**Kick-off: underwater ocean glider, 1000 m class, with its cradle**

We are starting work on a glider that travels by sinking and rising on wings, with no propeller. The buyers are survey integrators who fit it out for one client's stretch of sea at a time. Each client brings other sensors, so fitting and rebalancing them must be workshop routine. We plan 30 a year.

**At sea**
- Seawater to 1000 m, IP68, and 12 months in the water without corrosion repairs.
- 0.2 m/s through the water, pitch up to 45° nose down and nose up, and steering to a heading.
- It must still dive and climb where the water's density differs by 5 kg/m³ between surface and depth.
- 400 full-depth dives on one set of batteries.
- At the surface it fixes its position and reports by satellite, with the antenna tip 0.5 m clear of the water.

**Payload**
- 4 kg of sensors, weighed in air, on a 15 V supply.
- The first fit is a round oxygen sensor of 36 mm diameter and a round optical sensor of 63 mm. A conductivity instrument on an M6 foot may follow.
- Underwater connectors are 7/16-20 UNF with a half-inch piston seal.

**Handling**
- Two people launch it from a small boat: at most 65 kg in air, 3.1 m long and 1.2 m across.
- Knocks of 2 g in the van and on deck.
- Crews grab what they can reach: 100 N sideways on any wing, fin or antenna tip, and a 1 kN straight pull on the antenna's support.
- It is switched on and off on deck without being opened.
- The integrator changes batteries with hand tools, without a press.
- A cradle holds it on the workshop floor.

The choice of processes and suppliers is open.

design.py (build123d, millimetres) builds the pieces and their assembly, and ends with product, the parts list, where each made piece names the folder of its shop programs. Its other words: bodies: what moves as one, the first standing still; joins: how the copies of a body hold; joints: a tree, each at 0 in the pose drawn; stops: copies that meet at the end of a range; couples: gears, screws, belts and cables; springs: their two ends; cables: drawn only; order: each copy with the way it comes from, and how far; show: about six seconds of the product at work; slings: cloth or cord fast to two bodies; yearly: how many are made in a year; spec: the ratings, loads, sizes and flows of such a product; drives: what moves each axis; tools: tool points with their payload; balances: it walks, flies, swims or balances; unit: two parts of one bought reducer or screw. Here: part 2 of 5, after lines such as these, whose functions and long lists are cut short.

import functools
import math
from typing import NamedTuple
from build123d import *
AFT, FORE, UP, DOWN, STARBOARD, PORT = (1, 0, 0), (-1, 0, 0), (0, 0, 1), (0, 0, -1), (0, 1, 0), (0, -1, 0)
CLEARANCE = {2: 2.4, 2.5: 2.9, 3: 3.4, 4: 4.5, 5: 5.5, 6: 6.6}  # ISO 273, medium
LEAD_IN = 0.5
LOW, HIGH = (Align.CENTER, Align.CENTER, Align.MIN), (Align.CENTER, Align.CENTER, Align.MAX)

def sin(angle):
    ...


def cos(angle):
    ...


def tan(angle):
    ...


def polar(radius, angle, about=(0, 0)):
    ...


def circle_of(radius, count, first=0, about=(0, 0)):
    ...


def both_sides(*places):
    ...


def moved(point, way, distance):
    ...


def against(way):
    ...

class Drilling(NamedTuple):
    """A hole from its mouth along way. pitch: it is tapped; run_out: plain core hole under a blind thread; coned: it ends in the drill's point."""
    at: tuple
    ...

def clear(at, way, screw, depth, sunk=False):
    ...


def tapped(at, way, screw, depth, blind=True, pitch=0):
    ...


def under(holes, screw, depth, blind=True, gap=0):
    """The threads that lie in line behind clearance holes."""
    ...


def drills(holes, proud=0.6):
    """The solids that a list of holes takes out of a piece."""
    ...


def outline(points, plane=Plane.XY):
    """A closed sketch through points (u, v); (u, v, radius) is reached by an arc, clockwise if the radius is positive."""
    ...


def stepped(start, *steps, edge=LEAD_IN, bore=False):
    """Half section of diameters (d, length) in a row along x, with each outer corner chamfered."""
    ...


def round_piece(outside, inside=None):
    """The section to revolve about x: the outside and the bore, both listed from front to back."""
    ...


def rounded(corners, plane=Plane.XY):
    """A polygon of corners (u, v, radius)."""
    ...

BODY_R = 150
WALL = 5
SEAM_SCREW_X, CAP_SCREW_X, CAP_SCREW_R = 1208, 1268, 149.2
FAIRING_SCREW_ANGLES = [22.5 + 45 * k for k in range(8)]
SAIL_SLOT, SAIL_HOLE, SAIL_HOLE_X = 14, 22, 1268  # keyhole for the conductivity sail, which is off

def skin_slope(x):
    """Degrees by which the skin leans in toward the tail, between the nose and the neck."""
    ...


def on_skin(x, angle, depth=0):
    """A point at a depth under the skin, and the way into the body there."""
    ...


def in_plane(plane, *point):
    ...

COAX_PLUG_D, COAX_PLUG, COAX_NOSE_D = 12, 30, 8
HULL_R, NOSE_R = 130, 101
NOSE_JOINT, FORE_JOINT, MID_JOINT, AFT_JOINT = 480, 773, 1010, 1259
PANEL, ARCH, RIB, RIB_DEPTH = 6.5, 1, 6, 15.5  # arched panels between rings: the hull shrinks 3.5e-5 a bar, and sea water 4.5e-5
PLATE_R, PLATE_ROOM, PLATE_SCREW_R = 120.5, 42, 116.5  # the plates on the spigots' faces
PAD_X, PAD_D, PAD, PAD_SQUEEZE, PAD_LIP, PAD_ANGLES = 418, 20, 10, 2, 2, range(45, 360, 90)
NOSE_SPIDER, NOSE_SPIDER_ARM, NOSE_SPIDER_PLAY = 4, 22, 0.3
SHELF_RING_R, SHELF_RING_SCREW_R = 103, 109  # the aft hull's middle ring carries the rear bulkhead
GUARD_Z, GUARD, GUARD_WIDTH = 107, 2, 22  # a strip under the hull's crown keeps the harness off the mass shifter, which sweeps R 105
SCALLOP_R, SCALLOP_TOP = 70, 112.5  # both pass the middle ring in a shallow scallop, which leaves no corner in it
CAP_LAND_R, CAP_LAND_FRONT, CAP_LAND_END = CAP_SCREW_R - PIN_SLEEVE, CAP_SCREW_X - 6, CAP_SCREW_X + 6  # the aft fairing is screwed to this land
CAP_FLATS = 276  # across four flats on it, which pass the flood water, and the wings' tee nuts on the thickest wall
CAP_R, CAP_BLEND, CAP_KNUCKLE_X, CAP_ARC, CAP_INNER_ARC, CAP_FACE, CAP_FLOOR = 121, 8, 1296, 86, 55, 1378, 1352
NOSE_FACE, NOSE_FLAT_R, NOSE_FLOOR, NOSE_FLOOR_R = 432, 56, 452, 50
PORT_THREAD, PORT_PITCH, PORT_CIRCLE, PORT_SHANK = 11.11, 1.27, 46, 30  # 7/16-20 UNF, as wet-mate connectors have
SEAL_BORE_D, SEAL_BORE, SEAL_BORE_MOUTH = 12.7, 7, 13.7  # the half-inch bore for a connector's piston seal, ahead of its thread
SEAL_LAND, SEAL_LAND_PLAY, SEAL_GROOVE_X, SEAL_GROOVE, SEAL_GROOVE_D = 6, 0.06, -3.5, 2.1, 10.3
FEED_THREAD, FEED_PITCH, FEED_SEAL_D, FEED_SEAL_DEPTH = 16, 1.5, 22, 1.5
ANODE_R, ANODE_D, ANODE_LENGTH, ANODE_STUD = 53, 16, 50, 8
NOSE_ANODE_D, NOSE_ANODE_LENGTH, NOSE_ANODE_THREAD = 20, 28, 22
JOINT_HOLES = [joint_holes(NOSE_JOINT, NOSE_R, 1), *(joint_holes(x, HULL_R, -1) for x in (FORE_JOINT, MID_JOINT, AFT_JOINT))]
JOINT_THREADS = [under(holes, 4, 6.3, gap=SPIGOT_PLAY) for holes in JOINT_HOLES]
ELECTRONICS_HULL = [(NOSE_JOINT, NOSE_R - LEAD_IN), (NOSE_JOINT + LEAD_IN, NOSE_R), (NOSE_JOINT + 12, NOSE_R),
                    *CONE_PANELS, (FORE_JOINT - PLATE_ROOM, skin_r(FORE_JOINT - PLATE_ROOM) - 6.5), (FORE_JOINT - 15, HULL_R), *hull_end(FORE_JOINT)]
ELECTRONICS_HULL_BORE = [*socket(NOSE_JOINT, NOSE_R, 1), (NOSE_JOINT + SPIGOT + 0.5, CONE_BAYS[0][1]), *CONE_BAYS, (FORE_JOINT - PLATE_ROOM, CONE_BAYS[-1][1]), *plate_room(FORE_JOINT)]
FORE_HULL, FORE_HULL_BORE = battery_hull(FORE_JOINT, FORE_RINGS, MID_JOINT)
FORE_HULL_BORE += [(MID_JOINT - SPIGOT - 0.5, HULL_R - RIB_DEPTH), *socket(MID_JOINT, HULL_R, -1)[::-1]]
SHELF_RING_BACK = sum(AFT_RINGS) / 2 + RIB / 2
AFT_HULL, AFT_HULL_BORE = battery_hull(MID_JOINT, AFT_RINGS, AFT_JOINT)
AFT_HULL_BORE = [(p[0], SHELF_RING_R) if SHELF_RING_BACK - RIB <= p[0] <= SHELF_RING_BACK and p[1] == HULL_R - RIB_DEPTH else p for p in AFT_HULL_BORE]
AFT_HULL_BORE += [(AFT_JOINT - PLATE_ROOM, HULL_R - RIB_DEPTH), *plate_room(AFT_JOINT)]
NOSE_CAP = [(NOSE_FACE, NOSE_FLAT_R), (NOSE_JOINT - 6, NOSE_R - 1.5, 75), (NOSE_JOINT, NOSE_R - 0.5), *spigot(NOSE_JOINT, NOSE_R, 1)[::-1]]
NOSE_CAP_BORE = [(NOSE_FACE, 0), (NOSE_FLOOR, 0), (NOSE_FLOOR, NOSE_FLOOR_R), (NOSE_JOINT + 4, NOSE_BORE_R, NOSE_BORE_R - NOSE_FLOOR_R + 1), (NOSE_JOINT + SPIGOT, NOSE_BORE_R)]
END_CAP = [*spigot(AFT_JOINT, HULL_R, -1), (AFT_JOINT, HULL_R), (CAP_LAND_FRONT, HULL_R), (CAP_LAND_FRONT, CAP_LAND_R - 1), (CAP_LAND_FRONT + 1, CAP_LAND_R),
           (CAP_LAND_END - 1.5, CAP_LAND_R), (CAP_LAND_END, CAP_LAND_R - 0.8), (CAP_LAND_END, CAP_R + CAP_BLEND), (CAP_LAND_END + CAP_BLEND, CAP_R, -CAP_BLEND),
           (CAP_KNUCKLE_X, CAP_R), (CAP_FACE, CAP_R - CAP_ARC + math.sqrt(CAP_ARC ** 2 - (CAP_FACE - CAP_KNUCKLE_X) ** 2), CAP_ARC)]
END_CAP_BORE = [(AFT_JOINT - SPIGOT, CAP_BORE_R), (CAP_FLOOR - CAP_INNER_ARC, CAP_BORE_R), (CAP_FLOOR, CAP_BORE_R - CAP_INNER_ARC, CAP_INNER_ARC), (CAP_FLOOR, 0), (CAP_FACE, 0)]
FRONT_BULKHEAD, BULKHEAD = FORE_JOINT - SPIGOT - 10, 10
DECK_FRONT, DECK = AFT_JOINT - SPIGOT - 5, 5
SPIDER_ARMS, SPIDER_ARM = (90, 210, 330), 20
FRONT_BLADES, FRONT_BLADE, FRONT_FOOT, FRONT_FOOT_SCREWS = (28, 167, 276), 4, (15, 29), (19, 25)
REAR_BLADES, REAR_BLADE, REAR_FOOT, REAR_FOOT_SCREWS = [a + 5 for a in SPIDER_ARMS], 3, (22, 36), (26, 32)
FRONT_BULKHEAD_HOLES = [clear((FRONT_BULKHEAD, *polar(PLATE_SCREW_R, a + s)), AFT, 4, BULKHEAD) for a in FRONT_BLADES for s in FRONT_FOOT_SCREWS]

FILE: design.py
REAR_BULKHEAD_HOLES = [clear((SHELF_RING_BACK + BULKHEAD, *polar(SHELF_RING_SCREW_R, a + s)), FORE, 4, BULKHEAD) for a in REAR_BLADES for s in REAR_FOOT_SCREWS]
DECK_HOLES = [clear((DECK_FRONT, *p), AFT, 4, DECK) for p in circle_of(PLATE_SCREW_R, 6)]
FORE_HULL_HOLES = JOINT_THREADS[1] + JOINT_HOLES[2] + under(FRONT_BULKHEAD_HOLES, 4, 7.5)
AFT_HULL_HOLES = JOINT_THREADS[2] + JOINT_HOLES[3] + under(REAR_BULKHEAD_HOLES, 4, RIB, blind=False)
CAP_PORTS = [tapped((CAP_FACE, *p), FORE, PORT_THREAD, CAP_FACE - CAP_FLOOR, False, PORT_PITCH) for p in circle_of(PORT_CIRCLE, 8, 22.5)]
SEAL_BORES = [Drilling(port.at, FORE, SEAL_BORE_D, SEAL_BORE, SEAL_BORE_MOUTH, blind=True, reamed=True, sink_angle=60) for port in CAP_PORTS[:4] + CAP_PORTS[5:7]]
FEED_PORT = [tapped((CAP_FACE, 0, 0), FORE, FEED_THREAD, CAP_FACE - CAP_FLOOR, False, FEED_PITCH)]
ANODE_HOLES = [tapped((CAP_FACE, *p), FORE, 6, ANODE_STUD + 1.5) for p in circle_of(ANODE_R, 2, 90)]
SAIL_FOOT = [tapped((SAIL_HOLE_X, 0, CAP_FLATS / 2), DOWN, 6, 12)]  # the conductivity sail stands on the upper flat, and plugs into its own connector
# Blocks of syntactic foam, 0.40 g/cm3, are bonded to a ring on the cap's face; each lifts 156 g, and there is room for one more
FLOAT, FLOAT_R, FLOAT_ANGLES = (100, 50, 50), 62, range(-45, 270, 45)
CARRIER, CARRIER_R, CARRIER_BORE_R, CARRIER_LUG = 2, 116, 58, 12
CARRIER_HOLES = [clear((CAP_FACE + CARRIER, *p), FORE, 6, CARRIER) for p in circle_of(ANODE_R, 2)]
# Of the 4 kg of sensors, 0.5 are fitted. The rest weigh 1.7 kg in water, and ask 2.5 L of foam and one trim plate fewer.
# That foam, cut to suit, is threaded on four posts and screwed to their ends, behind the floats: there the bay has 3 L free of the full bladder, the racks and the puck
FOAM_POST_D, FOAM_POST_LENGTH, FOAM_POST_R = 12, 200, 85  # each stands clear between two floats
FOAM_POST_HOLES = [clear((CAP_FACE, *polar(FOAM_POST_R, side + a)), AFT, 5, CARRIER) for side in (0, 180) for a in (22.5, -22.5)]
FOAM_POST = stepped(0, (FOAM_POST_D, FOAM_POST_LENGTH), edge=1)
FOAM_POST_THREADS = [tapped((0, 0, 0), AFT, 5, 16), tapped((FOAM_POST_LENGTH, 0, 0), FORE, 5, 16)]
CAP_FACE_HOLES = FEED_PORT + ANODE_HOLES + under(CARRIER_HOLES, 6, ANODE_STUD + 1.5)
FAIRING_THREADS = [tapped((CAP_SCREW_X, *polar(CAP_LAND_R, a)), (0, *polar(-1, a)), 5, 11) for a in FAIRING_SCREW_ANGLES]
CAP_RIM_HOLES = JOINT_THREADS[3] + under(DECK_HOLES, 4, 8.5) + SAIL_FOOT + FAIRING_THREADS
TRANSDUCER_PORT = [tapped((NOSE_FACE, 0, 0), AFT, PORT_THREAD, NOSE_FLOOR - NOSE_FACE, False, PORT_PITCH)]
# With these plates and the bladder half full, 57.6 kg displace 56.0 L, and it hangs level in the sea. Each weighs 127 g in water; the studs take three more.
# Plates in the nose and floats in the tail set weight and pitch apart. Both are picked anew in a tank for each set of sensors, and a heavy sensor brings its own foam.
TRIM_D, TRIM_BORE, TRIM_THICK, TRIM_PLATES, TRIM_STUD, TRIM_STUD_IN = 112, 68, 3, 9, 60, 7.5
TRIM_BACK = NOSE_FACE - NOSE_SPIDER
TRIM_HOLES = [clear((TRIM_BACK - TRIM_PLATES * TRIM_THICK, *p), AFT, 5, TRIM_PLATES * TRIM_THICK + NOSE_SPIDER) for p in circle_of(45, 3, 90)]
PADS = [Drilling(*on_skin(PAD_X, a, WALL + PAD - PAD_SQUEEZE), PAD_D, PAD) for a in PAD_ANGLES]
NOSE_CAP_HOLES = JOINT_THREADS[0] + TRANSDUCER_PORT + under(TRIM_HOLES, 5, TRIM_STUD_IN + 1.2)


def make_nose_cap():
    with BuildPart() as cap:
        revolve(round_piece(NOSE_CAP, NOSE_CAP_BORE), Axis.X)
        add(drills(NOSE_CAP_HOLES), mode=Mode.SUBTRACT)
    return cap.part


def make_electronics_hull():
    with BuildPart() as hull:
        revolve(round_piece(ELECTRONICS_HULL, ELECTRONICS_HULL_BORE), Axis.X)
        add(drills(JOINT_HOLES[0] + JOINT_HOLES[1]), mode=Mode.SUBTRACT)
    return hull.part


def make_fore_battery_hull():
    with BuildPart() as hull:
        revolve(round_piece(FORE_HULL, FORE_HULL_BORE), Axis.X)
        add(drills(FORE_HULL_HOLES), mode=Mode.SUBTRACT)
    return hull.part


def make_aft_battery_hull():
    with BuildPart() as hull:
        revolve(round_piece(AFT_HULL, AFT_HULL_BORE), Axis.X)
        add(drills(AFT_HULL_HOLES), mode=Mode.SUBTRACT)
        with BuildSketch(Plane.YZ.offset(SHELF_RING_BACK - RIB / 2)):  # the harness and its guard pass the middle ring
            with Locations((0, SCALLOP_TOP - SCALLOP_R)):
                Circle(SCALLOP_R)
        extrude(amount=RIB, both=True, mode=Mode.SUBTRACT)
    return hull.part


def make_aft_end_cap():
    with BuildPart() as cap:
        revolve(round_piece(END_CAP, END_CAP_BORE), Axis.X)
        add(drills(CAP_PORTS + CAP_FACE_HOLES + CAP_RIM_HOLES), mode=Mode.SUBTRACT)
        add(drills(SEAL_BORES), mode=Mode.SUBTRACT)
        with BuildSketch(Plane.YZ.offset(CAP_FACE)):  # seat of the feed-through's O-ring
            Circle(FEED_SEAL_D / 2)
        extrude(amount=-FEED_SEAL_DEPTH, mode=Mode.SUBTRACT)
        with BuildSketch(Plane.YZ.offset(AFT_JOINT)):
            Circle(BODY_R)
            Rectangle(CAP_FLATS, CAP_FLATS, mode=Mode.SUBTRACT)
        extrude(amount=CAP_KNUCKLE_X - AFT_JOINT, mode=Mode.SUBTRACT)
    return cap.part


def trim_plate_plan():
    with BuildSketch(Plane.YZ) as plan:
        Circle(TRIM_D / 2)
        Circle(TRIM_BORE / 2, mode=Mode.SUBTRACT)
        with Locations(*(h.at[1:] for h in TRIM_HOLES)):
            Circle(CLEARANCE[5] / 2, mode=Mode.SUBTRACT)
    return plan.sketch


def make_trim_plate():
    with BuildPart() as plate:
        extrude(trim_plate_plan(), TRIM_THICK, dir=AFT)
    return plate.part


def make_nose_spider():
    """A ring under the trim plates; the lip on each arm keeps its pad in place as the fairing slides on."""
    (x, r, _), lean = on_skin(PAD_X, 0, WALL + PAD - PAD_SQUEEZE)[0], -skin_slope(PAD_X)
    toe, heel = (polar(s * (PAD_D / 2 + 0.2), lean, (x, r)) for s in (-1, 1))
    lip = polar(PAD_LIP, lean + 90, heel)
    arm = outline([(toe[0], TRIM_BORE / 2), toe, heel, lip, (NOSE_FACE, lip[1]), (NOSE_FACE, TRIM_BORE / 2)])
    with BuildPart() as spider:
        for angle in PAD_ANGLES:
            extrude(Rot(angle, 0, 0) * arm, NOSE_SPIDER_ARM / 2, both=True)
        with BuildSketch(Plane.YZ.offset(TRIM_BACK)):
            Circle(TRIM_D / 2 + NOSE_SPIDER_PLAY)
        extrude(amount=-2 * PAD_D, mode=Mode.SUBTRACT)
        extrude(Pos(TRIM_BACK, 0, 0) * trim_plate_plan(), NOSE_SPIDER, dir=AFT)
        add(drills(TRIM_HOLES), mode=Mode.SUBTRACT)
    return spider.part


def float_carrier_plan():
    with BuildSketch(Plane.YZ.offset(CAP_FACE)) as plan:
        Circle(CARRIER_R)
        Circle(CARRIER_BORE_R, mode=Mode.SUBTRACT)
        with Locations(*(h.at[1:] for h in ANODE_HOLES)):
            Circle(ANODE_D / 2 + 1, mode=Mode.SUBTRACT)
        with Locations(*both_sides((ANODE_R + CARRIER_LUG / 2, 0))):
            SlotCenterToCenter(CARRIER_LUG, CARRIER_LUG)
        with Locations(*(h.at[1:] for h in CARRIER_HOLES)):
            Circle(CLEARANCE[6] / 2, mode=Mode.SUBTRACT)
        with Locations(*(h.at[1:] for h in FOAM_POST_HOLES)):
            Circle(CLEARANCE[5] / 2, mode=Mode.SUBTRACT)
    return plan.sketch


def make_float_carrier():
    with BuildPart() as carrier:
        extrude(float_carrier_plan(), CARRIER, dir=AFT)
    return carrier.part


def make_float():
    with BuildPart() as block:
        Box(*FLOAT, align=(Align.MIN, Align.MIN, Align.CENTER))
    return block.part


def make_foam_post():
    with BuildPart() as post:
        revolve(round_piece(FOAM_POST), Axis.X)
        add(drills(FOAM_POST_THREADS), mode=Mode.SUBTRACT)
    return post.part


def make_transducer():
    with BuildPart() as transducer:
        revolve(round_piece([(NOSE_FACE - 48, 20), (NOSE_FACE - 36, 32, 12), (NOSE_FACE, 32), (NOSE_FACE, PORT_THREAD / 2), (NOSE_FLOOR + 4, PORT_THREAD / 2)]), Axis.X)
    return transducer.part


def port_fitting(*steps):
    """A fitting with a 7/16-20 shank toward -x and a hexagon on x = 0; steps are its round body."""
    with BuildPart() as fitting:
        with BuildSketch(Plane.YZ):
            RegularPolygon(9.5, 6, major_radius=False)
        extrude(amount=8)
        revolve(round_piece(stepped(-PORT_SHANK, (PORT_THREAD, PORT_SHANK + 8), *steps)), Axis.X)
    return fitting.part


def bulkhead_connector(nose):
    """Under its hexagon it has a land, with the groove for its piston seal."""
    with BuildPart() as connector:
        add(port_fitting((nose, 14)))
        revolve(round_piece(stepped(-SEAL_LAND, (SEAL_BORE_D - SEAL_LAND_PLAY, SEAL_LAND + 1), edge=0.2)), Axis.X)
        with BuildSketch(Plane.YZ.offset(SEAL_GROOVE_X - SEAL_GROOVE / 2)):
            Circle(SEAL_BORE_D / 2)
            Circle(SEAL_GROOVE_D / 2, mode=Mode.SUBTRACT)
        extrude(amount=SEAL_GROOVE, mode=Mode.SUBTRACT)
    return connector.part


def make_wet_connector():
    return bulkhead_connector(11)


def make_coax_connector():
    return bulkhead_connector(COAX_NOSE_D)


def make_pressure_sensor():
    return port_fitting((17, 22), (6, 4))


def make_relief_valve():
    return port_fitting((16, 12))


def make_anode():
    """A pencil on z = 0, with its stud below."""
    with BuildPart() as anode:
        Cylinder(ANODE_D / 2, ANODE_LENGTH, align=LOW)
        chamfer(anode.edges().sort_by(Axis.Z)[-1], 1.5)
        Cylinder(3, ANODE_STUD, align=HIGH)
    return anode.part


NOSE_ANODE_HOLE = [tapped((0, 0, 0), UP, 5, NOSE_ANODE_THREAD)]


def make_nose_anode():
    """It is screwed on to the end of a trim stud."""
    with BuildPart() as anode:
        Cylinder(NOSE_ANODE_D / 2, NOSE_ANODE_LENGTH, align=LOW)
        chamfer(anode.edges().sort_by(Axis.Z)[-1], 1.5)
        add(drills(NOSE_ANODE_HOLE), mode=Mode.SUBTRACT)
    return anode.part


def make_rubber_pad(d, height):
    """Its adhesive face is on z = 0."""
    with BuildPart() as pad:
        Cone(0.42 * d, d / 2, height, align=HIGH)
    return pad.part


# ---------------------------------------------------------------- mass shifter
# A carriage rolls about the centre line between two bulkheads; the main battery slides in it on two rods.
ROLL_RANGE, PITCH_TRAVEL = 55, 115
# A dowel in the carriage meets one of two in the front bulkhead, 3 degrees past the controller's limit and 12 short of the pot's own stop. The stalled drive bends it with 40 MPa
STOP_PIN_R, STOP_PIN_D, STOP_PIN, STOP_PIN_OUT, STOP_PIN_PRESS = 78, 5, 16, 8, 0.02  # ISO 2338 m6, in holes reamed undersize (P7): only the press holds them
ROLL_BEARING, SCREW_BEARING, TAIL_BEARING = (20, 32, 7), (8, 16, 5), (6, 13, 5)  # 6804, 688, 686: bore, outside, width
PRESS, SEAT, HOUSED = 0.06, 0.006, 0.01  # interference on a diameter: between made pieces, in a bearing's inner ring (k5), and round its outer ring (N7)
SLIP = 0.015  # the roll bearings' inner rings swing slowly, and slip on their axles (g5): the pack is changed without a press
# The front roll bearing is held both ways. The rear one slides between its keepers and a wave washer, since the hull shortens at depth.
FLOATING, END_FLOAT, FRONT_SHOULDER_D, REAR_SHOULDER_D = 0.03, 0.5, 29, 26
WAVE_WASHER, WAVE_HEIGHT = (26.4, 31.6, 0.4), 1.6  # the washer's bore, outside and sheet
CIRCLIP, CIRCLIP_GROOVE_D, CIRCLIP_SLOT, CIRCLIP_BACK, CIRCLIP_LUG, CIRCLIP_GAP = 1.2, 19, 1.3, 2.6, 4, 3.6  # DIN 471, 20 x 1.2
KEEPER_HEAD, KEEPER_LENGTH, KEEPER_OFFSET = (9.4, 2.2), 6, 3.5  # ISO 7380-2 M4, whose flange laps a bearing's ring
AXLE_COLLAR, AXLE_COLLAR_D, AXLE_BORE_D, AXLE_END = 10, 23.5, 14, 3
PLATE = 8
FRONT_PLATE = FRONT_BULKHEAD + BULKHEAD + AXLE_COLLAR
REAR_BEARING = SHELF_RING_BACK + END_FLOAT
REAR_PLATE = REAR_BEARING - AXLE_COLLAR - PLATE
# The rods are pressed right through the front plate, and take the couple of the pack's weight on the ball screw with their whole section: 31 MPa for each g
RODS, ROD_D, ROD_PLAY, ROD_PRESS, ROD_SUNK = both_sides((78, 45)), 12, 0.06, 0.04, 2
ROD_LENGTH = REAR_PLATE + ROD_SUNK - FRONT_PLATE
BUSH_D, BUSH_LENGTH, BUSH_FLANGE_D, BUSH_FLANGE = 18, 12, 24, 3  # ISO 2795 sintered bush, sold oversize for an H7 hole
BOSS_R, HUB_R = 13, 30
CELL_PITCH, PACK_LENGTH, CAGE, CAGE_R = 34, 188, 6, 108  # D cells, 33 x 61, three in a row
PACK_ROWS = ((-2.5, 4), (-1.5, 5), (-0.5, 6), (0.5, 5), (1.5, 4))  # height in rows, and cells side by side
CAGE_BACK = REAR_PLATE - BUSH_FLANGE - PITCH_TRAVEL / 2  # drawn at mid travel
PACK_BACK = CAGE_BACK - CAGE
PACK_FRONT = PACK_BACK - PACK_LENGTH
# No screw enters the pack. At each end it lies in two plastic saddles, which follow its flutes; three rubber pads press it against the rear plate
PACK_PADS, PACK_PAD_D, PACK_PAD, PACK_PAD_GAP = [(0, -70), *both_sides((48, 38))], 12, 3.5, 3
PACK_SADDLE, PACK_SADDLE_TOP, PACK_SADDLE_FOOT, PACK_SADDLE_PLAY, PACK_SADDLE_SCREWS = 14, 7, -80, 0.15, ((94, -39.5), (76, -68.5))
CAGE_ROOM = PACK_LENGTH + PACK_PAD_GAP
ROOM_FRONT = PACK_BACK - CAGE_ROOM
CAGE_FRONT, CAGE_TOP = ROOM_FRONT - CAGE, RODS[0][1] + BOSS_R
STOP_LENGTH = CAGE_FRONT - BUSH_FLANGE - PITCH_TRAVEL / 2 - FRONT_PLATE - PLATE
TIE_BARS, TIE_D = both_sides((91, 14)), 10
WEIGHT_TOP, WEIGHT_HALF, WEIGHT_SCREWS = -91.5, 46, both_sides((18, -99))
SCREW_Z, SCREW_D, SCREW_LEAD = 89, 10, 4
NUT_D, NUT_LENGTH, NUT_FLANGE_D, NUT_FLANGE, NUT_FLATS, NUT_CIRCLE = 26, 34, 46, 10, 28, 18
PITCH_POT, PITCH_POT_D, PITCH_POT_LENGTH = (-43, 74), 13, 170
MODULE, BACKLASH = 1, 0.1
ROLL_TEETH, PINION_TEETH, ROLL_FACE = 144, 18, 7
ROLL_MOTOR, ROLL_POT = (polar(MODULE * (ROLL_TEETH + PINION_TEETH) / 2, a) for a in (290, 250))
PINION_FACE, PINION_HUB_D, PINION_HUB = 8, 12, 6
PINION_X = FRONT_PLATE - ROLL_FACE - 0.5
MOTOR_D, MOTOR_PILOT, MOTOR_CIRCLE, SHAFT_D, SHAFT_FLAT, SHAFT_LENGTH, MOTOR_WALL = 16, 9, 6.5, 4, 1.5, 18, 3
ROLL_MOTOR_LENGTH, PITCH_MOTOR_LENGTH, ROLL_POT_D, MOTOR_CAN = 56, 46, 20, 26
MOTOR_FACE = FRONT_BULKHEAD + BULKHEAD - MOTOR_WALL
WHEEL_TEETH, WHEEL_FACE, WHEEL_HUB_D, WHEEL_NOSE_D = 20, 6, 15, 10.4
WORM_D, WORM_LEAD, WORM_LENGTH, WORM_HUB_D = 12, 3.15, 12, 8  # the hub turns between the heads of the motor's screws
WORM_ANGLE = math.degrees(math.atan(WORM_LEAD / math.pi / WORM_D))  # 4.8 degrees: it holds the pack without power
HOUSING_FRONT = FRONT_PLATE + PLATE
HOUSING_LENGTH, HOUSING_WALL, HOUSING_HALF, CHEEK, HOUSING_FOOT, HOUSING_TOP = 34, 12, 22, 8, 63, 102
HOUSING_BACK = HOUSING_FRONT + HOUSING_LENGTH
WORM_X, WORM_Z = HOUSING_FRONT + 12, SCREW_Z - (WORM_D + MODULE * WHEEL_TEETH) / 2
WORM_MOTOR_Y = HOUSING_HALF - CHEEK + MOTOR_WALL
RETAINER, RETAINER_HOLE = 2, 13.5
SCREW_AXIS = Axis((0, 0, SCREW_Z), AFT)
# The pack's lead is clipped to the front bulkhead and to the carriage, with a free turn between them for the roll. An arm leads it over the cage, and from the arm's end
# it rolls as a U of 16 mm radius in a trough on the pack. It is tied into a groove at both ends of the U
LEAD_D, LEAD_BAR, LEAD_GROOVE = 4, 8, 3.8  # the arm and the trough's post have one square section
LEAD_ARM_Y, LEAD_ARM_Z, LEAD_ARM_END, LEAD_ARM_TIES = 68, 70, 905, (800, 899)
LEAD_ARM_FOOT, LEAD_ARM_FOOT_HEIGHT, LEAD_ARM_SCREWS_Y = 3, 10, (48, 58)
TROUGH_FRONT, TROUGH_BACK, TROUGH_INNER, TROUGH_OUTER, TROUGH_Z, TROUGH_WALL, TROUGH_SIDES = PACK_FRONT + 4, PACK_BACK - 4, 26, 76, 62, 2, (12, 8)
TROUGH_KEEL_Y, TROUGH_KEEL, TROUGH_POST_X, TROUGH_POST, TROUGH_WINDOW = 35, 10, 895, 12, (862, 49, 22, 14)  # the window's middle and size
TROUGH_FLOOR = TROUGH_Z + TROUGH_WALL
TROUGH_POST_Z = TROUGH_FLOOR + LEAD_BAR / 2
CABLE_TIE, CABLE_TIE_WIDTH, CABLE_TIE_HEAD = 1, 2.5, (4.7, 3.6, 5)
CLIP, CLIP_WIDTH, CLIP_SCREW, CLIP_END = 1.2, 10, 10, 15  # a P-clip's band; from the lead's axis to its screw, and to its end
CLIPS = [Plane((FRONT_BULKHEAD, -20, -24), x_dir=STARBOARD, z_dir=FORE), Plane((FRONT_PLATE + PLATE, 42, 18), x_dir=(0, *polar(1, -50)), z_dir=AFT)]


def at_x(x, places):
    return [(x, y, z) for y, z in places]


def bore_at(point, way, d, depth, blind=False):
    return Drilling(point, way, d, depth, blind=blind)


def motor_holes(face, way):
    """The two screws of a gearmotor whose shaft leaves its face along way."""
    return [clear(moved(moved(face, way, MOTOR_WALL), UP, s), against(way), 2, MOTOR_WALL) for s in (MOTOR_CIRCLE, -MOTOR_CIRCLE)]


def set_screw_hole(point, way, radius, bore, screw=3):
    return [tapped(moved(point, way, -radius), way, screw, radius - bore / 2 + 0.4, blind=False)]


TRAY_Z, TRAY = 15, 4
TRAY_HOLES = [clear(p, AFT, 4, TRAY) for p in at_x(FRONT_BULKHEAD - TRAY, both_sides((50, 44), (18, 44)))]
ROLL_MOTOR_HOLES = [h for p in (ROLL_MOTOR, ROLL_POT) for h in motor_holes((MOTOR_FACE, *p), AFT)]
ROLL_MOTOR_POCKETS = [bore_at((FRONT_BULKHEAD, *p), AFT, ROLL_POT_D + 1, BULKHEAD - MOTOR_WALL, True) for p in (ROLL_MOTOR, ROLL_POT)]
ROLL_MOTOR_PILOTS = [Drilling((FRONT_BULKHEAD + BULKHEAD, *p), FORE, MOTOR_PILOT, MOTOR_WALL, reamed=True) for p in (ROLL_MOTOR, ROLL_POT)]
FRONT_KEEPERS, REAR_KEEPERS = ([tapped(p, way, 4, BULKHEAD, blind=False) for p in at_x(x, both_sides((ROLL_BEARING[1] / 2 + KEEPER_OFFSET, 0)))]
                               for x, way in ((FRONT_BULKHEAD + BULKHEAD, FORE), (SHELF_RING_BACK, AFT)))
TRAY_THREADS = [tapped((FRONT_BULKHEAD, *h.at[1:]), AFT, 4, BULKHEAD, blind=False) for h in TRAY_HOLES]
GUARD_TAB, GUARD_BEND, GUARD_BACK = 20, 2, SHELF_RING_BACK + BULKHEAD + 4
GUARD_HOLES = [clear(p, AFT, 3, GUARD) for p in at_x(FRONT_BULKHEAD - GUARD, both_sides((5.5, GUARD_Z - 12)))]
GUARD_THREADS = under(GUARD_HOLES, 3, BULKHEAD, blind=False)
REAR_ROD_HOLES = [clear(p, FORE, 5, PLATE - ROD_SUNK, True) for p in at_x(REAR_PLATE + PLATE, RODS)]
WHEEL_HOLES = [clear(p, AFT, 4, ROLL_FACE, True) for p in at_x(FRONT_PLATE - ROLL_FACE, circle_of(21, 3, 30))]
HOUSING_HOLES = [clear(p, AFT, 3, PLATE) for p in at_x(FRONT_PLATE, both_sides((HOUSING_HALF - CHEEK / 2, 87), (HOUSING_HALF - CHEEK / 2, 96)))]
PITCH_POT_HOLE = [clear((FRONT_PLATE, *PITCH_POT), AFT, 4, PLATE)]
CLIP_HOLES = [clear(in_plane(clip, CLIP_SCREW, 0, 2 * CLIP), against(clip.z_dir), 4, 2 * CLIP) for clip in CLIPS]
LEAD_ARM_HOLES = [clear((HOUSING_FRONT + LEAD_ARM_FOOT, y, LEAD_ARM_Z + (LEAD_BAR - LEAD_ARM_FOOT_HEIGHT) / 2), FORE, 3, LEAD_ARM_FOOT, True) for y in LEAD_ARM_SCREWS_Y]
TROUGH_HOLES = [clear((x, TROUGH_KEEL_Y, TROUGH_Z), DOWN, 3, TROUGH_Z - CAGE_TOP, True) for x in (CAGE_FRONT + CAGE / 2, CAGE_BACK - CAGE / 2)]
BULKHEAD_CLIP_THREAD = under(CLIP_HOLES[:1], 4, BULKHEAD, blind=False)
STOP_PIN_ANGLE = ROLL_RANGE + 2 * math.degrees(math.asin(STOP_PIN_D / 2 / STOP_PIN_R))
FIXED_STOP_HOLES = [Drilling((FRONT_BULKHEAD + BULKHEAD, *polar(STOP_PIN_R, 90 + s * STOP_PIN_ANGLE)), FORE, STOP_PIN_D - STOP_PIN_PRESS, BULKHEAD, reamed=True) for s in (1, -1)]
ROLLING_STOP_HOLE = [Drilling((FRONT_PLATE, 0, STOP_PIN_R), AFT, STOP_PIN_D - STOP_PIN_PRESS, PLATE, reamed=True)]
FRONT_PLATE_HOLES = (under(WHEEL_HOLES + CLIP_HOLES[1:], 4, PLATE, blind=False) + under(LEAD_ARM_HOLES, 3, PLATE, blind=False)
                     + HOUSING_HOLES + PITCH_POT_HOLE + ROLLING_STOP_HOLE)

RETAINER_HOLES = [clear(p, FORE, 3, RETAINER) for p in at_x(HOUSING_BACK + RETAINER, both_sides((14, SCREW_Z)))]
WORM_MOTOR_HOLES = motor_holes((WORM_X, WORM_MOTOR_Y, WORM_Z), PORT)
NUT_HOLES = [clear((PACK_BACK - NUT_FLANGE, *polar(NUT_CIRCLE, a, (0, SCREW_Z))), AFT, 4, NUT_FLANGE) for a in (30, 150, 210, 330)]
FRONT_CAGE_HOLES, REAR_CAGE_HOLES = ([clear(p, way, d, CAGE, True) for d, places in ((4, TIE_BARS), (5, WEIGHT_SCREWS)) for p in at_x(x, places)]
                                     for x, way in ((CAGE_FRONT, AFT), (CAGE_BACK, FORE)))
EAR_THREADS = [tapped((CAGE_BACK, *p), FORE, 4, CAGE, blind=False) for p in [*(h.at[1:] for h in NUT_HOLES), PITCH_POT]]
FRONT_SADDLE_HOLES, REAR_SADDLE_HOLES = ([clear(p, way, 4, PACK_SADDLE) for p in at_x(x, both_sides(*PACK_SADDLE_SCREWS))]
                                         for x, way in ((ROOM_FRONT + PACK_SADDLE, FORE), (PACK_BACK - PACK_SADDLE, AFT)))
FRONT_CAGE_THREADS, REAR_CAGE_THREADS = (under(holes, 4, CAGE, blind=False) + under([trough], 3, 7) for holes, trough in zip((FRONT_SADDLE_HOLES, REAR_SADDLE_HOLES), TROUGH_HOLES))
WEIGHT_THREADS = under(FRONT_CAGE_HOLES[2:] + REAR_CAGE_HOLES[2:], 5, 11.5)

AXLE = stepped(0, (ROLL_BEARING[0] + PRESS, PLATE), (AXLE_COLLAR_D, AXLE_COLLAR), (ROLL_BEARING[0] - SLIP, ROLL_BEARING[2] + AXLE_END), edge=0.4)
AXLE_LENGTH, CIRCLIP_X = AXLE[-1][0], AXLE[-1][0] - AXLE_END
AXLE_BORE = stepped(0, (AXLE_BORE_D, AXLE_LENGTH), edge=1, bore=True)
ROD = stepped(0, (ROD_D - ROD_PLAY, ROD_LENGTH))
ROD_THREADS = [tapped((ROD_LENGTH, 0, 0), FORE, 5, 11.5)]
TIE_BAR = stepped(0, (TIE_D, CAGE_ROOM))
TIE_THREADS = [tapped((0, 0, 0), AFT, 4, 7.5), tapped((CAGE_ROOM, 0, 0), FORE, 4, 7.5)]
STOP, STOP_BORE = stepped(0, (18, STOP_LENGTH)), stepped(0, (ROD_D - ROD_PLAY - PRESS, STOP_LENGTH), edge=0.3, bore=True)
ROLL_WHEEL = [(FRONT_PLATE - ROLL_FACE, MODULE * (ROLL_TEETH / 2 + 1)), (FRONT_PLATE, MODULE * (ROLL_TEETH / 2 + 1))]
ROLL_WHEEL_BORE = stepped(FRONT_PLATE - ROLL_FACE, (AXLE_COLLAR_D + 0.05, ROLL_FACE), bore=True)
PINION, PINION_BORE = stepped(0, (MODULE * (PINION_TEETH + 2), PINION_FACE), (PINION_HUB_D, PINION_HUB), edge=0.3), stepped(0, (SHAFT_D, PINION_FACE + PINION_HUB), edge=0.3, bore=True)
PINION_HOLE = set_screw_hole((PINION_FACE + PINION_HUB / 2, 0, 0), UP, PINION_HUB_D / 2, SHAFT_D)
WHEEL_FRONT, WHEEL_LENGTH = WORM_X - WHEEL_FACE / 2, HOUSING_BACK - 2 * SCREW_BEARING[2] - WORM_X + WHEEL_FACE / 2
WORM_WHEEL = stepped(0, (MODULE * (WHEEL_TEETH + 2), WHEEL_FACE), (WHEEL_HUB_D, 6), (WHEEL_NOSE_D, WHEEL_LENGTH - WHEEL_FACE - 6), edge=0.3)
WORM_WHEEL_BORE = stepped(0, (SCREW_BEARING[0], WHEEL_LENGTH), edge=0.3, bore=True)
WORM_WHEEL_HOLE = set_screw_hole((WHEEL_FACE + 3, 0, 0), DOWN, WHEEL_HUB_D / 2, SCREW_BEARING[0])
WORM_NECK_D, WORM_NECK, WORM_HUB, WORM_SOCKET = 9.4, HOUSING_HALF - SCREW_BEARING[2] - WORM_LENGTH / 2, 7.5, 15.5
# Both ends of the thread are chamfered at 45 degrees to below its root, so that it runs out without a feather; 6.7 of crest remain, and the wheel touches 5.5
WORM_CREST_D = WORM_D + 2 * MODULE
WORM_CREST = [(side * (WORM_LENGTH - WORM_CREST_D + d) / 2, WORM_CREST_D / 2) for side, d in ((-1, WORM_NECK_D), (1, WORM_HUB_D))]
WORM = [*stepped(0.1 - HOUSING_HALF, (SCREW_BEARING[0] + SEAT, SCREW_BEARING[2] - 0.1), (WORM_NECK_D, WORM_NECK), edge=0.3)[:-2], (-WORM_LENGTH / 2, WORM_NECK_D / 2),
        *WORM_CREST, (WORM_LENGTH / 2, WORM_HUB_D / 2), *stepped(WORM_LENGTH / 2, (WORM_HUB_D, WORM_HUB), edge=0.3)[-2:]]
WORM_SHAFT_HOLE = [Drilling((WORM_LENGTH / 2 + WORM_HUB, 0, 0), FORE, SHAFT_D, WORM_SOCKET, blind=True, reamed=True)]
WORM_HOLE = set_screw_hole((WORM_LENGTH / 2 + 3.5, 0, 0), PORT, WORM_HUB_D / 2, SHAFT_D, 2.5)
WORM_END_THREAD = [tapped((WORM[0][0], 0, 0), AFT, 4, KEEPER_LENGTH + 1.2)]
WORM_ROOT_WIDTH = WORM_LEAD / 2 + BACKLASH - 2.5 * MODULE * tan(20)


def toothed(teeth, plane, turn=0):
    """An involute spur gear's outline at 20 degrees, with a tooth at the angle turn."""
    pitch = MODULE * teeth / 2
    base, root, tip = pitch * cos(20), pitch - 1.25 * MODULE, pitch + MODULE

    def half(r):
        angle = math.acos(min(1, base / r))
        return math.degrees((math.pi * MODULE / 2 - BACKLASH) / 2 / pitch + tan(20) - math.radians(20) - math.tan(angle) + angle)

    low, edges = max(base, root), []
    for k in range(teeth):
        a = turn + 360 * k / teeth
        for side in (-1, 1):
            edges.append(Edge.make_three_point_arc(*(polar(r, a + side * half(r)) for r in (low, (low + tip) / 2, tip))))
            if low > root:
                edges.append(Edge.make_line(polar(root, a + side * half(low)), polar(low, a + side * half(low))))
        edges.append(Edge.make_line(polar(tip, a - half(tip)), polar(tip, a + half(tip))))
        edges.append(Edge.make_line(polar(root, a + half(low)), polar(root, a + 360 / teeth - half(low))))
    with BuildSketch(plane) as sketch:
        add(Face(Wire.combine(edges, tol=1e-6)[0]))
    return sketch.sketch


FRONT_SEAT = Drilling((FRONT_BULKHEAD + BULKHEAD, 0, 0), FORE, ROLL_BEARING[1] - HOUSED, ROLL_BEARING[2], blind=True)
REAR_SEAT = Drilling((SHELF_RING_BACK, 0, 0), AFT, ROLL_BEARING[1] + FLOATING, END_FLOAT + ROLL_BEARING[2] + WAVE_HEIGHT, blind=True)


def bearing_seat(seat, shoulder):
    """A seat for a roll bearing, with its lead-in and a shoulder for the outer ring alone."""
    return drills([seat._replace(sink=ROLL_BEARING[1] + 2 * LEAD_IN), bore_at(seat.at, seat.way, shoulder, BULKHEAD)])


def corners(sketch):
    """The vertices at which its outline turns."""
    edges = sketch.face().outer_wire().order_edges()
    return [sketch.vertices().sort_by_distance(b @ 0)[0] for a, b in zip(edges[-1:] + edges[:-1], edges) if (a % 1).get_angle(b % 0) > 10]


def sector(inner, outer, first, last):
    return outline([polar(inner, first), polar(outer, first), (*polar(outer, last), -outer), polar(inner, last), (*polar(inner, first), inner)])


def front_bulkhead_plan():
    blade = (PLATE_SCREW_R - FRONT_BLADE / 2, PLATE_SCREW_R + FRONT_BLADE / 2)
    keel = [(26, 40), (26, -40), (46, -66), (46, -90), (12, -102), (12, -PLATE_R)]
    with BuildSketch(Plane.YZ.offset(FRONT_BULKHEAD)) as plan:
        with Locations((0, 40)):  # the bar that carries the tray, and the post for the harness guard
            Rectangle(2 * PLATE_R, 30)
            Rectangle(GUARD_WIDTH, GUARD_Z - GUARD_BEND - 40, align=(Align.CENTER, Align.MIN))
        Polygon(*((-y, z) for y, z in keel), *keel[::-1], align=None)
        Circle(blade[1], mode=Mode.INTERSECT)
        for root in FRONT_BLADES:
            add(sector(*blade, root - 2, root + FRONT_FOOT[1]))
            add(sector(PLATE_SCREW_R - 6, PLATE_R, *(root + a for a in FRONT_FOOT)))
        fillet(corners(plan.sketch), 0.9)
    return plan.sketch


def make_front_bulkhead():
    with BuildPart() as bulkhead:
        extrude(front_bulkhead_plan(), BULKHEAD, dir=AFT)
        add(bearing_seat(FRONT_SEAT, FRONT_SHOULDER_D), mode=Mode.SUBTRACT)
        add(drills(FRONT_BULKHEAD_HOLES + TRAY_THREADS + GUARD_THREADS + ROLL_MOTOR_POCKETS), mode=Mode.SUBTRACT)
        add(drills(ROLL_MOTOR_PILOTS + ROLL_MOTOR_HOLES + FRONT_KEEPERS + FIXED_STOP_HOLES + BULKHEAD_CLIP_THREAD), mode=Mode.SUBTRACT)
    return bulkhead.part


def rear_bulkhead_plan():
    with BuildSketch(Plane.YZ.offset(SHELF_RING_BACK)) as plan:
        Circle(HUB_R)
        for angle in SPIDER_ARMS:
            Rectangle(HULL_R, SPIDER_ARM, rotation=angle, align=(Align.MIN, Align.CENTER))
        Circle(GUARD_Z, mode=Mode.INTERSECT)
        for root in REAR_BLADES:
            add(sector(GUARD_Z - REAR_BLADE, GUARD_Z, root - 2, root + REAR_FOOT[1]))
            add(sector(GUARD_Z - REAR_BLADE, HULL_R - RIB_DEPTH - 0.5, *(root + a for a in REAR_FOOT)))
        fillet(corners(plan.sketch), 2)
    return plan.sketch


def make_rear_bulkhead():
    with BuildPart() as bulkhead:
        extrude(rear_bulkhead_plan(), BULKHEAD, dir=AFT)
        add(bearing_seat(REAR_SEAT, REAR_SHOULDER_D), mode=Mode.SUBTRACT)
        add(drills(REAR_BULKHEAD_HOLES + REAR_KEEPERS), mode=Mode.SUBTRACT)
    return bulkhead.part


def make_harness_guard():
    """Its tab is screwed to the front bulkhead; its aft end lies loose on the rear one."""
    front, top, r = FRONT_BULKHEAD - GUARD, GUARD_Z + GUARD, GUARD_BEND
    section = [(front, top - GUARD_TAB), (front, GUARD_Z - r), (FRONT_BULKHEAD + r, top, r + GUARD), (GUARD_BACK, top), (GUARD_BACK, GUARD_Z), (FRONT_BULKHEAD + r, GUARD_Z),
               (FRONT_BULKHEAD, GUARD_Z - r, -r), (FRONT_BULKHEAD, top - GUARD_TAB)]
    with BuildPart() as guard:
        extrude(outline(section, Plane.XZ), GUARD_WIDTH / 2, both=True)
        add(drills(GUARD_HOLES), mode=Mode.SUBTRACT)
    return guard.part


def carriage_plan(x):
    side = [(HUB_R * 0.7, -HUB_R, 18), (RODS[0][0] + 22, RODS[0][1], BOSS_R), (26, HOUSING_TOP, 6)]
    with BuildSketch(Plane.YZ.offset(x)) as plan:
        add(rounded([*side, *((-y, z, r) for y, z, r in side[::-1])]))
        add(rounded([(-52, 38, 6), (52, 38, 6), (22, 72, 6), (-22, 72, 6)]), mode=Mode.SUBTRACT)
    return plan.sketch


FRONT_AXLE_SEAT, REAR_AXLE_SEAT = ([Drilling((x, 0, 0), way, ROLL_BEARING[0], PLATE, reamed=True)] for x, way in ((FRONT_PLATE + PLATE, FORE), (REAR_PLATE, AFT)))
FRONT_ROD_SEATS = [Drilling(p, FORE, ROD_D - ROD_PLAY - ROD_PRESS, PLATE, reamed=True) for p in at_x(FRONT_PLATE + PLATE, RODS)]
REAR_ROD_SEATS = [bore_at(p, AFT, ROD_D, ROD_SUNK, True) for p in at_x(REAR_PLATE, RODS)]


def make_front_carriage_plate():
    with BuildPart() as plate:
        extrude(carriage_plan(FRONT_PLATE), PLATE, dir=AFT)
        add(drills(FRONT_AXLE_SEAT + FRONT_ROD_SEATS), mode=Mode.SUBTRACT)
        add(drills(FRONT_PLATE_HOLES), mode=Mode.SUBTRACT)
    return plate.part


# The tail bearing is pressed on the bare ball screw, and goes through the cage with it. Its outer ring floats in this plate (G7), since the pair at the front takes the thrust
TAIL_BEARING_SEAT = [Drilling((REAR_PLATE, 0, SCREW_Z), AFT, TAIL_BEARING[1] + SLIP, PLATE, TAIL_BEARING[1] + 2 * LEAD_IN, reamed=True)]


def make_rear_carriage_plate():
    with BuildPart() as plate:
        extrude(carriage_plan(REAR_PLATE), PLATE, dir=AFT)
        add(drills(REAR_AXLE_SEAT + REAR_ROD_SEATS + TAIL_BEARING_SEAT), mode=Mode.SUBTRACT)
        add(drills(REAR_ROD_HOLES), mode=Mode.SUBTRACT)
    return plate.part


def cage_plan(x, ear):
    """The plate without the ear has one wide window, in which the leads turn as they leave the axle."""
    crown = [(24, CAGE_TOP), (24, HOUSING_TOP + 1), (-20, HOUSING_TOP + 1), (-52, 80), (-52, CAGE_TOP)] * ear
    window, web = [(62, -50, 12), (84, -8, 12), (56, 24, 12)], [(9, 24, 8), (9, -50, 8)]
    with BuildSketch(Plane.YZ.offset(x)) as plan:
        add(outline([(CAGE_R, 0), (RODS[0][0] + 9, CAGE_TOP), *crown, (-RODS[0][0] - 9, CAGE_TOP), (-CAGE_R, 0), (0, -CAGE_R, -CAGE_R), (CAGE_R, 0, -CAGE_R)]))
        fillet(plan.vertices().filter_by_position(Axis.Y, 1, CAGE_R), 6)
        for side in (1, -1):
            add(rounded([(side * y, z, r) for y, z, r in window + (web if ear else [(0, z, 0) for _, z, _ in web])]), mode=Mode.SUBTRACT)
    return plan.sketch


def bush_seats(x, way):
    return [Drilling(p, way, BUSH_D, CAGE, reamed=True) for p in at_x(x, RODS)]


SCREW_PASSAGE = [bore_at((CAGE_BACK, 0, SCREW_Z), FORE, TAIL_BEARING[1] + 1, CAGE)]


def make_front_cage_plate():
    with BuildPart() as plate:
        extrude(cage_plan(CAGE_FRONT, False), CAGE, dir=AFT)
        add(drills(FRONT_CAGE_HOLES + FRONT_CAGE_THREADS + bush_seats(CAGE_FRONT, AFT)), mode=Mode.SUBTRACT)
    return plate.part


def make_rear_cage_plate():
    with BuildPart() as plate:
        extrude(cage_plan(PACK_BACK, True), CAGE, dir=AFT)
        add(drills(REAR_CAGE_HOLES + REAR_CAGE_THREADS + bush_seats(CAGE_BACK, FORE) + EAR_THREADS + SCREW_PASSAGE), mode=Mode.SUBTRACT)
    return plate.part


def cell_pack(rows, front, lift=0, play=0, flutes_filled=0):
    """The section of a sleeved pack of D cells that lie along x."""
    with BuildSketch(Plane.YZ.offset(front)) as section:
        centres = [[(CELL_PITCH * (k - (count - 1) / 2), lift + row * CELL_PITCH * sin(60)) for k in range(count)] for row, count in rows]
        Polygon(*(row[-1] for row in centres), *(row[0] for row in centres[::-1]), align=None)
        if flutes_filled:
            offset(amount=flutes_filled)
        with Locations(*(c for row in centres for c in row)):
            Circle(CELL_PITCH / 2 + 0.2 + play)
    return section.sketch


def make_main_battery():
    with BuildPart() as pack:
        extrude(cell_pack(PACK_ROWS, PACK_FRONT), PACK_LENGTH, dir=AFT)
    return pack.part


def make_pack_saddle():
    with BuildPart() as saddle:
        with BuildSketch(Plane.YZ):
            Circle(CAGE_R)
            with Locations((0, PACK_SADDLE_FOOT)):
                Rectangle(CAGE_R + 1, PACK_SADDLE_TOP - PACK_SADDLE_FOOT, align=Align.MIN, mode=Mode.INTERSECT)
        extrude(amount=PACK_SADDLE)
        extrude(cell_pack(PACK_ROWS, 0, play=PACK_SADDLE_PLAY, flutes_filled=8), PACK_SADDLE, dir=AFT, mode=Mode.SUBTRACT)
        add(drills([clear(p, AFT, 4, PACK_SADDLE) for p in at_x(0, PACK_SADDLE_SCREWS)]), mode=Mode.SUBTRACT)
    return saddle.part


def make_offset_weight():
    with BuildPart() as weight:
        with BuildSketch(Plane.YZ.offset(ROOM_FRONT)):
            Circle(CAGE_R)
            with Locations((0, WEIGHT_TOP)):
                Rectangle(2 * WEIGHT_HALF, CAGE_R, align=(Align.CENTER, Align.MAX), mode=Mode.INTERSECT)
        extrude(amount=CAGE_ROOM)
        add(drills(WEIGHT_THREADS), mode=Mode.SUBTRACT)
    return weight.part


def lead_groove(x, y, z):
    """Along the face at z of a bar for the lead."""
    with BuildSketch(Plane.YZ.offset(x)) as section:
        with Locations((y, z)):
            SlotOverall(2 * LEAD_GROOVE, LEAD_D + 0.2, rotation=90)
    return section.sketch


def make_lead_arm():
    top, outer = LEAD_ARM_Z + LEAD_BAR / 2, LEAD_ARM_Y + LEAD_BAR / 2
    with BuildPart() as arm:
        with Locations((HOUSING_FRONT, outer, top)):
            Box(LEAD_ARM_END - HOUSING_FRONT, LEAD_BAR, LEAD_BAR, align=(Align.MIN, Align.MAX, Align.MAX))
            Box(LEAD_ARM_FOOT, outer - LEAD_ARM_SCREWS_Y[0] + 5, LEAD_ARM_FOOT_HEIGHT, align=(Align.MIN, Align.MAX, Align.MAX))
        extrude(lead_groove(HOUSING_FRONT + LEAD_ARM_FOOT, LEAD_ARM_Y, top - LEAD_BAR), LEAD_ARM_END - HOUSING_FRONT, dir=AFT, mode=Mode.SUBTRACT)
        add(drills(LEAD_ARM_HOLES), mode=Mode.SUBTRACT)
    return arm.part


def make_lead_trough():
    """Its keel lies in a flute of the pack, and is screwed to the edges of both cage plates."""
    inner, outer = (TROUGH_Z + side for side in TROUGH_SIDES)
    section = [(TROUGH_INNER, TROUGH_Z), (TROUGH_OUTER, TROUGH_Z), (TROUGH_OUTER, outer), (TROUGH_OUTER - TROUGH_WALL, outer), (TROUGH_OUTER - TROUGH_WALL, TROUGH_FLOOR),
               (TROUGH_INNER + TROUGH_WALL, TROUGH_FLOOR), (TROUGH_INNER + TROUGH_WALL, inner), (TROUGH_INNER, inner)]
    with BuildPart() as trough:
        extrude(outline(section, Plane.YZ.offset(TROUGH_FRONT)), TROUGH_BACK - TROUGH_FRONT, dir=AFT)
        with Locations(((CAGE_FRONT + CAGE_BACK) / 2, TROUGH_KEEL_Y, CAGE_TOP)):
            Box(CAGE_BACK - CAGE_FRONT + 4, TROUGH_KEEL, TROUGH_Z - CAGE_TOP, align=LOW)
        with Locations((TROUGH_POST_X, TROUGH_KEEL_Y, TROUGH_FLOOR)):  # the post, and a tunnel under it for the tie
            Box(TROUGH_POST, LEAD_BAR, LEAD_BAR, align=LOW)
            Box(CABLE_TIE_WIDTH + 1, LEAD_BAR + 6, TROUGH_WALL, align=HIGH, mode=Mode.SUBTRACT)
        extrude(lead_groove(TROUGH_POST_X, TROUGH_KEEL_Y, TROUGH_FLOOR + LEAD_BAR), TROUGH_POST, both=True, mode=Mode.SUBTRACT)
        with BuildSketch(Plane((*TROUGH_WINDOW[:2], TROUGH_Z))):  # the lead comes up through it, plug and all
            RectangleRounded(*TROUGH_WINDOW[2:], 4)
        extrude(amount=TROUGH_WALL, mode=Mode.SUBTRACT)
        add(drills(TROUGH_HOLES), mode=Mode.SUBTRACT)
    return trough.part


def make_cable_tie():
    """Drawn tight round a bar along x, with its head to port."""
    with BuildPart() as tie:
        with BuildSketch(Plane.YZ):
            RectangleRounded(LEAD_BAR + 2 * CABLE_TIE, LEAD_BAR + 2 * CABLE_TIE, CABLE_TIE)
            Rectangle(LEAD_BAR, LEAD_BAR, mode=Mode.SUBTRACT)
        extrude(amount=CABLE_TIE_WIDTH / 2, both=True)
        with Locations((0, -LEAD_BAR / 2, 1)):
            Box(*CABLE_TIE_HEAD, align=(Align.CENTER, Align.MAX, Align.CENTER))
    return tie.part


def make_lead_clip():
    """It lies on z = 0, round a lead along y."""
    with BuildPart() as clip:
        with BuildSketch(Plane.XZ):
            Rectangle(CLIP_END, 2 * CLIP, align=Align.MIN)
            with Locations((0, LEAD_D / 2 + CLIP)):
                Circle(LEAD_D / 2 + CLIP)
                Circle(LEAD_D / 2, mode=Mode.SUBTRACT)
        extrude(amount=CLIP_WIDTH / 2, both=True)
        fillet(clip.edges().filter_by(Axis.Z).group_by(Axis.X)[-1], 4)
        add(drills([clear((CLIP_SCREW, 0, 2 * CLIP), DOWN, 4, 2 * CLIP)]), mode=Mode.SUBTRACT)
    return clip.part


def make_axle():
    with BuildPart() as axle:
        revolve(round_piece(AXLE, AXLE_BORE), Axis.X)
        with BuildSketch(Plane.YZ.offset(CIRCLIP_X)):
            Circle(AXLE_COLLAR_D / 2)
            Circle(CIRCLIP_GROOVE_D / 2, mode=Mode.SUBTRACT)
        extrude(amount=CIRCLIP_SLOT, mode=Mode.SUBTRACT)
    return axle.part


def make_guide_rod():
    with BuildPart() as rod:
        revolve(round_piece(ROD), Axis.X)
        add(drills(ROD_THREADS), mode=Mode.SUBTRACT)
    return rod.part


def make_tie_bar():
    with BuildPart() as bar:
        revolve(round_piece(TIE_BAR), Axis.X)
        add(drills(TIE_THREADS), mode=Mode.SUBTRACT)
    return bar.part


def make_guide_bush():
    with BuildPart() as bush:
        with Locations((0, 0, BUSH_FLANGE)):
            Cylinder(BUSH_D / 2, BUSH_LENGTH, align=HIGH)
        Cylinder(BUSH_FLANGE_D / 2, BUSH_FLANGE, align=LOW)
        Hole(ROD_D / 2)
        rims = bush.edges().filter_by(GeomType.CIRCLE).group_by(Axis.Z)
        chamfer(rims[0] + rims[-1], 0.4)
    return bush.part


def make_stop_sleeve():
    with BuildPart() as sleeve:
        revolve(round_piece(STOP, STOP_BORE), Axis.X)
    return sleeve.part


def make_roll_wheel():
    with BuildPart() as wheel:
        extrude(toothed(ROLL_TEETH, Plane.YZ.offset(FRONT_PLATE - ROLL_FACE)), ROLL_FACE, dir=AFT)
        revolve(round_piece(ROLL_WHEEL_BORE), Axis.X, mode=Mode.SUBTRACT)
        add(drills(WHEEL_HOLES), mode=Mode.SUBTRACT)
    return wheel.part


def make_roll_pinion():
    with BuildPart() as pinion:
        extrude(toothed(PINION_TEETH, Plane.YZ), PINION_FACE + PINION_HUB, dir=AFT)
        revolve(round_piece([(x, r + 0.02 * (r > PINION_HUB_D / 2)) for x, r in PINION], PINION_BORE), Axis.X, mode=Mode.INTERSECT)
        add(drills(PINION_HOLE), mode=Mode.SUBTRACT)
    return pinion.part


def make_worm_wheel():
    twist = math.degrees(WHEEL_FACE * tan(WORM_ANGLE) / (MODULE * WHEEL_TEETH / 2))  # right-handed, as the worm is
    with BuildPart() as wheel:
        loft([toothed(WHEEL_TEETH, Plane.YZ.offset(WHEEL_FACE * k), twist * (k - 0.5)) for k in (0, 1)], ruled=True)
        revolve(round_piece([(WHEEL_FACE, WHEEL_HUB_D / 2), *(p for p in WORM_WHEEL if p[0] > WHEEL_FACE)]), Axis.X)
        revolve(round_piece(WORM_WHEEL_BORE), Axis.X, mode=Mode.SUBTRACT)
        add(drills(WORM_WHEEL_HOLE), mode=Mode.SUBTRACT)
    return wheel.part


def make_worm():
    """Single start, right hand, along x; the groove's middle lies on top at x = 0."""
    root, tip, turns = WORM_D / 2 - 1.25 * MODULE, WORM_D / 2 + MODULE + 0.3, 3
    flank = (tip - root) * tan(20)
    groove = outline([(-WORM_ROOT_WIDTH / 2, root), (WORM_ROOT_WIDTH / 2, root), (WORM_ROOT_WIDTH / 2 + flank, tip), (-WORM_ROOT_WIDTH / 2 - flank, tip)], Plane.XZ)
    helix = Plane((0, 0, 0), x_dir=UP, z_dir=AFT) * Edge.make_helix(WORM_LEAD, WORM_LEAD, WORM_D / 2)
    one_turn = Solid.sweep(groove.face(), helix, is_frenet=True)
    with BuildPart() as worm:
        revolve(round_piece(WORM), Axis.X)
        for k in range(-turns, turns):
            add(Pos(k * WORM_LEAD, 0, 0) * one_turn, mode=Mode.SUBTRACT)
        add(drills(WORM_SHAFT_HOLE + WORM_END_THREAD), mode=Mode.SUBTRACT)
        add(drills(WORM_HOLE), mode=Mode.SUBTRACT)
    return worm.part


def housing_gap():
    """The room between the cheeks, seen from above."""
    half, back = HOUSING_HALF - CHEEK, HOUSING_BACK - HOUSING_WALL
    return rounded([(HOUSING_FRONT - 12, -half, 0), (back, -half, 5.5), (back, half, 5.5), (HOUSING_FRONT - 12, half, 0)], Plane.XY.offset(HOUSING_FOOT))


HOUSING_SEATS = [bore_at((HOUSING_BACK, 0, SCREW_Z), FORE, SCREW_BEARING[1] - HOUSED, 2 * SCREW_BEARING[2], True), bore_at((HOUSING_BACK, 0, SCREW_Z), FORE, RETAINER_HOLE, HOUSING_WALL)]
WORM_SEAT = [bore_at((WORM_X, -HOUSING_HALF, WORM_Z), STARBOARD, SCREW_BEARING[1] - HOUSED, SCREW_BEARING[2], True), bore_at((WORM_X, -HOUSING_HALF, WORM_Z), STARBOARD, WORM_D + 2.5, CHEEK)]
WORM_KEEPER = [tapped((WORM_X + SCREW_BEARING[1] / 2 + KEEPER_OFFSET, -HOUSING_HALF, WORM_Z), STARBOARD, 4, KEEPER_LENGTH + 1.2)]
WORM_MOTOR_POCKET = [bore_at((WORM_X, HOUSING_HALF, WORM_Z), PORT, MOTOR_D + 0.5, CHEEK - MOTOR_WALL, True)]
WORM_MOTOR_PILOT = [Drilling((WORM_X, WORM_MOTOR_Y, WORM_Z), PORT, MOTOR_PILOT, MOTOR_WALL, reamed=True)]
HOUSING_THREADS = under(HOUSING_HOLES, 3, 9) + under(RETAINER_HOLES, 3, 7)


def make_pitch_drive_housing():
    with BuildPart() as housing:
        with Locations((HOUSING_FRONT, 0, HOUSING_FOOT)):
            Box(HOUSING_LENGTH, 2 * HOUSING_HALF, HOUSING_TOP - HOUSING_FOOT, align=(Align.MIN, Align.CENTER, Align.MIN))
        extrude(housing_gap(), HOUSING_TOP - HOUSING_FOOT, dir=UP, mode=Mode.SUBTRACT)
        for holes in (HOUSING_SEATS[:1], HOUSING_SEATS[1:], WORM_SEAT[:1], WORM_SEAT[1:], WORM_MOTOR_POCKET, WORM_MOTOR_PILOT, WORM_MOTOR_HOLES, HOUSING_THREADS + WORM_KEEPER):
            add(drills(holes), mode=Mode.SUBTRACT)
    return housing.part


def retainer_plan():
    with BuildSketch(Plane.YZ.offset(HOUSING_BACK)) as plan:
        with Locations((0, SCREW_Z)):
            RectangleRounded(38, 22, 5)
            Circle(RETAINER_HOLE / 2, mode=Mode.SUBTRACT)
        with Locations(*(h.at[1:] for h in RETAINER_HOLES)):
            Circle(CLEARANCE[3] / 2, mode=Mode.SUBTRACT)
    return plan.sketch


def make_bearing_retainer():
    with BuildPart() as retainer:
        extrude(retainer_plan(), RETAINER, dir=AFT)
    return retainer.part


LOCK_NUT, SCREW_FRONT, SCREW_BACK = 4, WHEEL_FRONT - 6, REAR_PLATE + 1


def make_ball_screw():
    with BuildPart() as screw:
        revolve(Pos(0, 0, SCREW_Z) * round_piece(stepped(SCREW_FRONT, (SCREW_BEARING[0], HOUSING_BACK - SCREW_FRONT), (SCREW_D, SCREW_BACK - 1.5 - HOUSING_BACK), (8, 1.5), (TAIL_BEARING[0] + SEAT, 6), edge=0.3)), SCREW_AXIS)
        with Locations((WHEEL_FRONT + WHEEL_FACE + 3, 0, SCREW_Z + SCREW_BEARING[0] / 2 - 0.5)):  # flat for the wheel's set screw
            Box(5, 10, 2, align=LOW, mode=Mode.SUBTRACT)
    return screw.part


def make_ball_nut():
    with BuildPart() as nut:
        with BuildSketch(Plane((PACK_BACK, 0, SCREW_Z), x_dir=STARBOARD, z_dir=AFT)):
            Circle(NUT_FLANGE_D / 2)
            Rectangle(NUT_FLANGE_D + 2, NUT_FLATS, mode=Mode.INTERSECT)
        extrude(amount=-NUT_FLANGE)
        revolve(Pos(0, 0, SCREW_Z) * round_piece(stepped(PACK_BACK - NUT_LENGTH, (NUT_D, NUT_LENGTH - 2), edge=0.8)), SCREW_AXIS)
        add(drills([*NUT_HOLES, bore_at((PACK_BACK, 0, SCREW_Z), FORE, SCREW_D + 0.1, NUT_LENGTH)]), mode=Mode.SUBTRACT)
    return nut.part
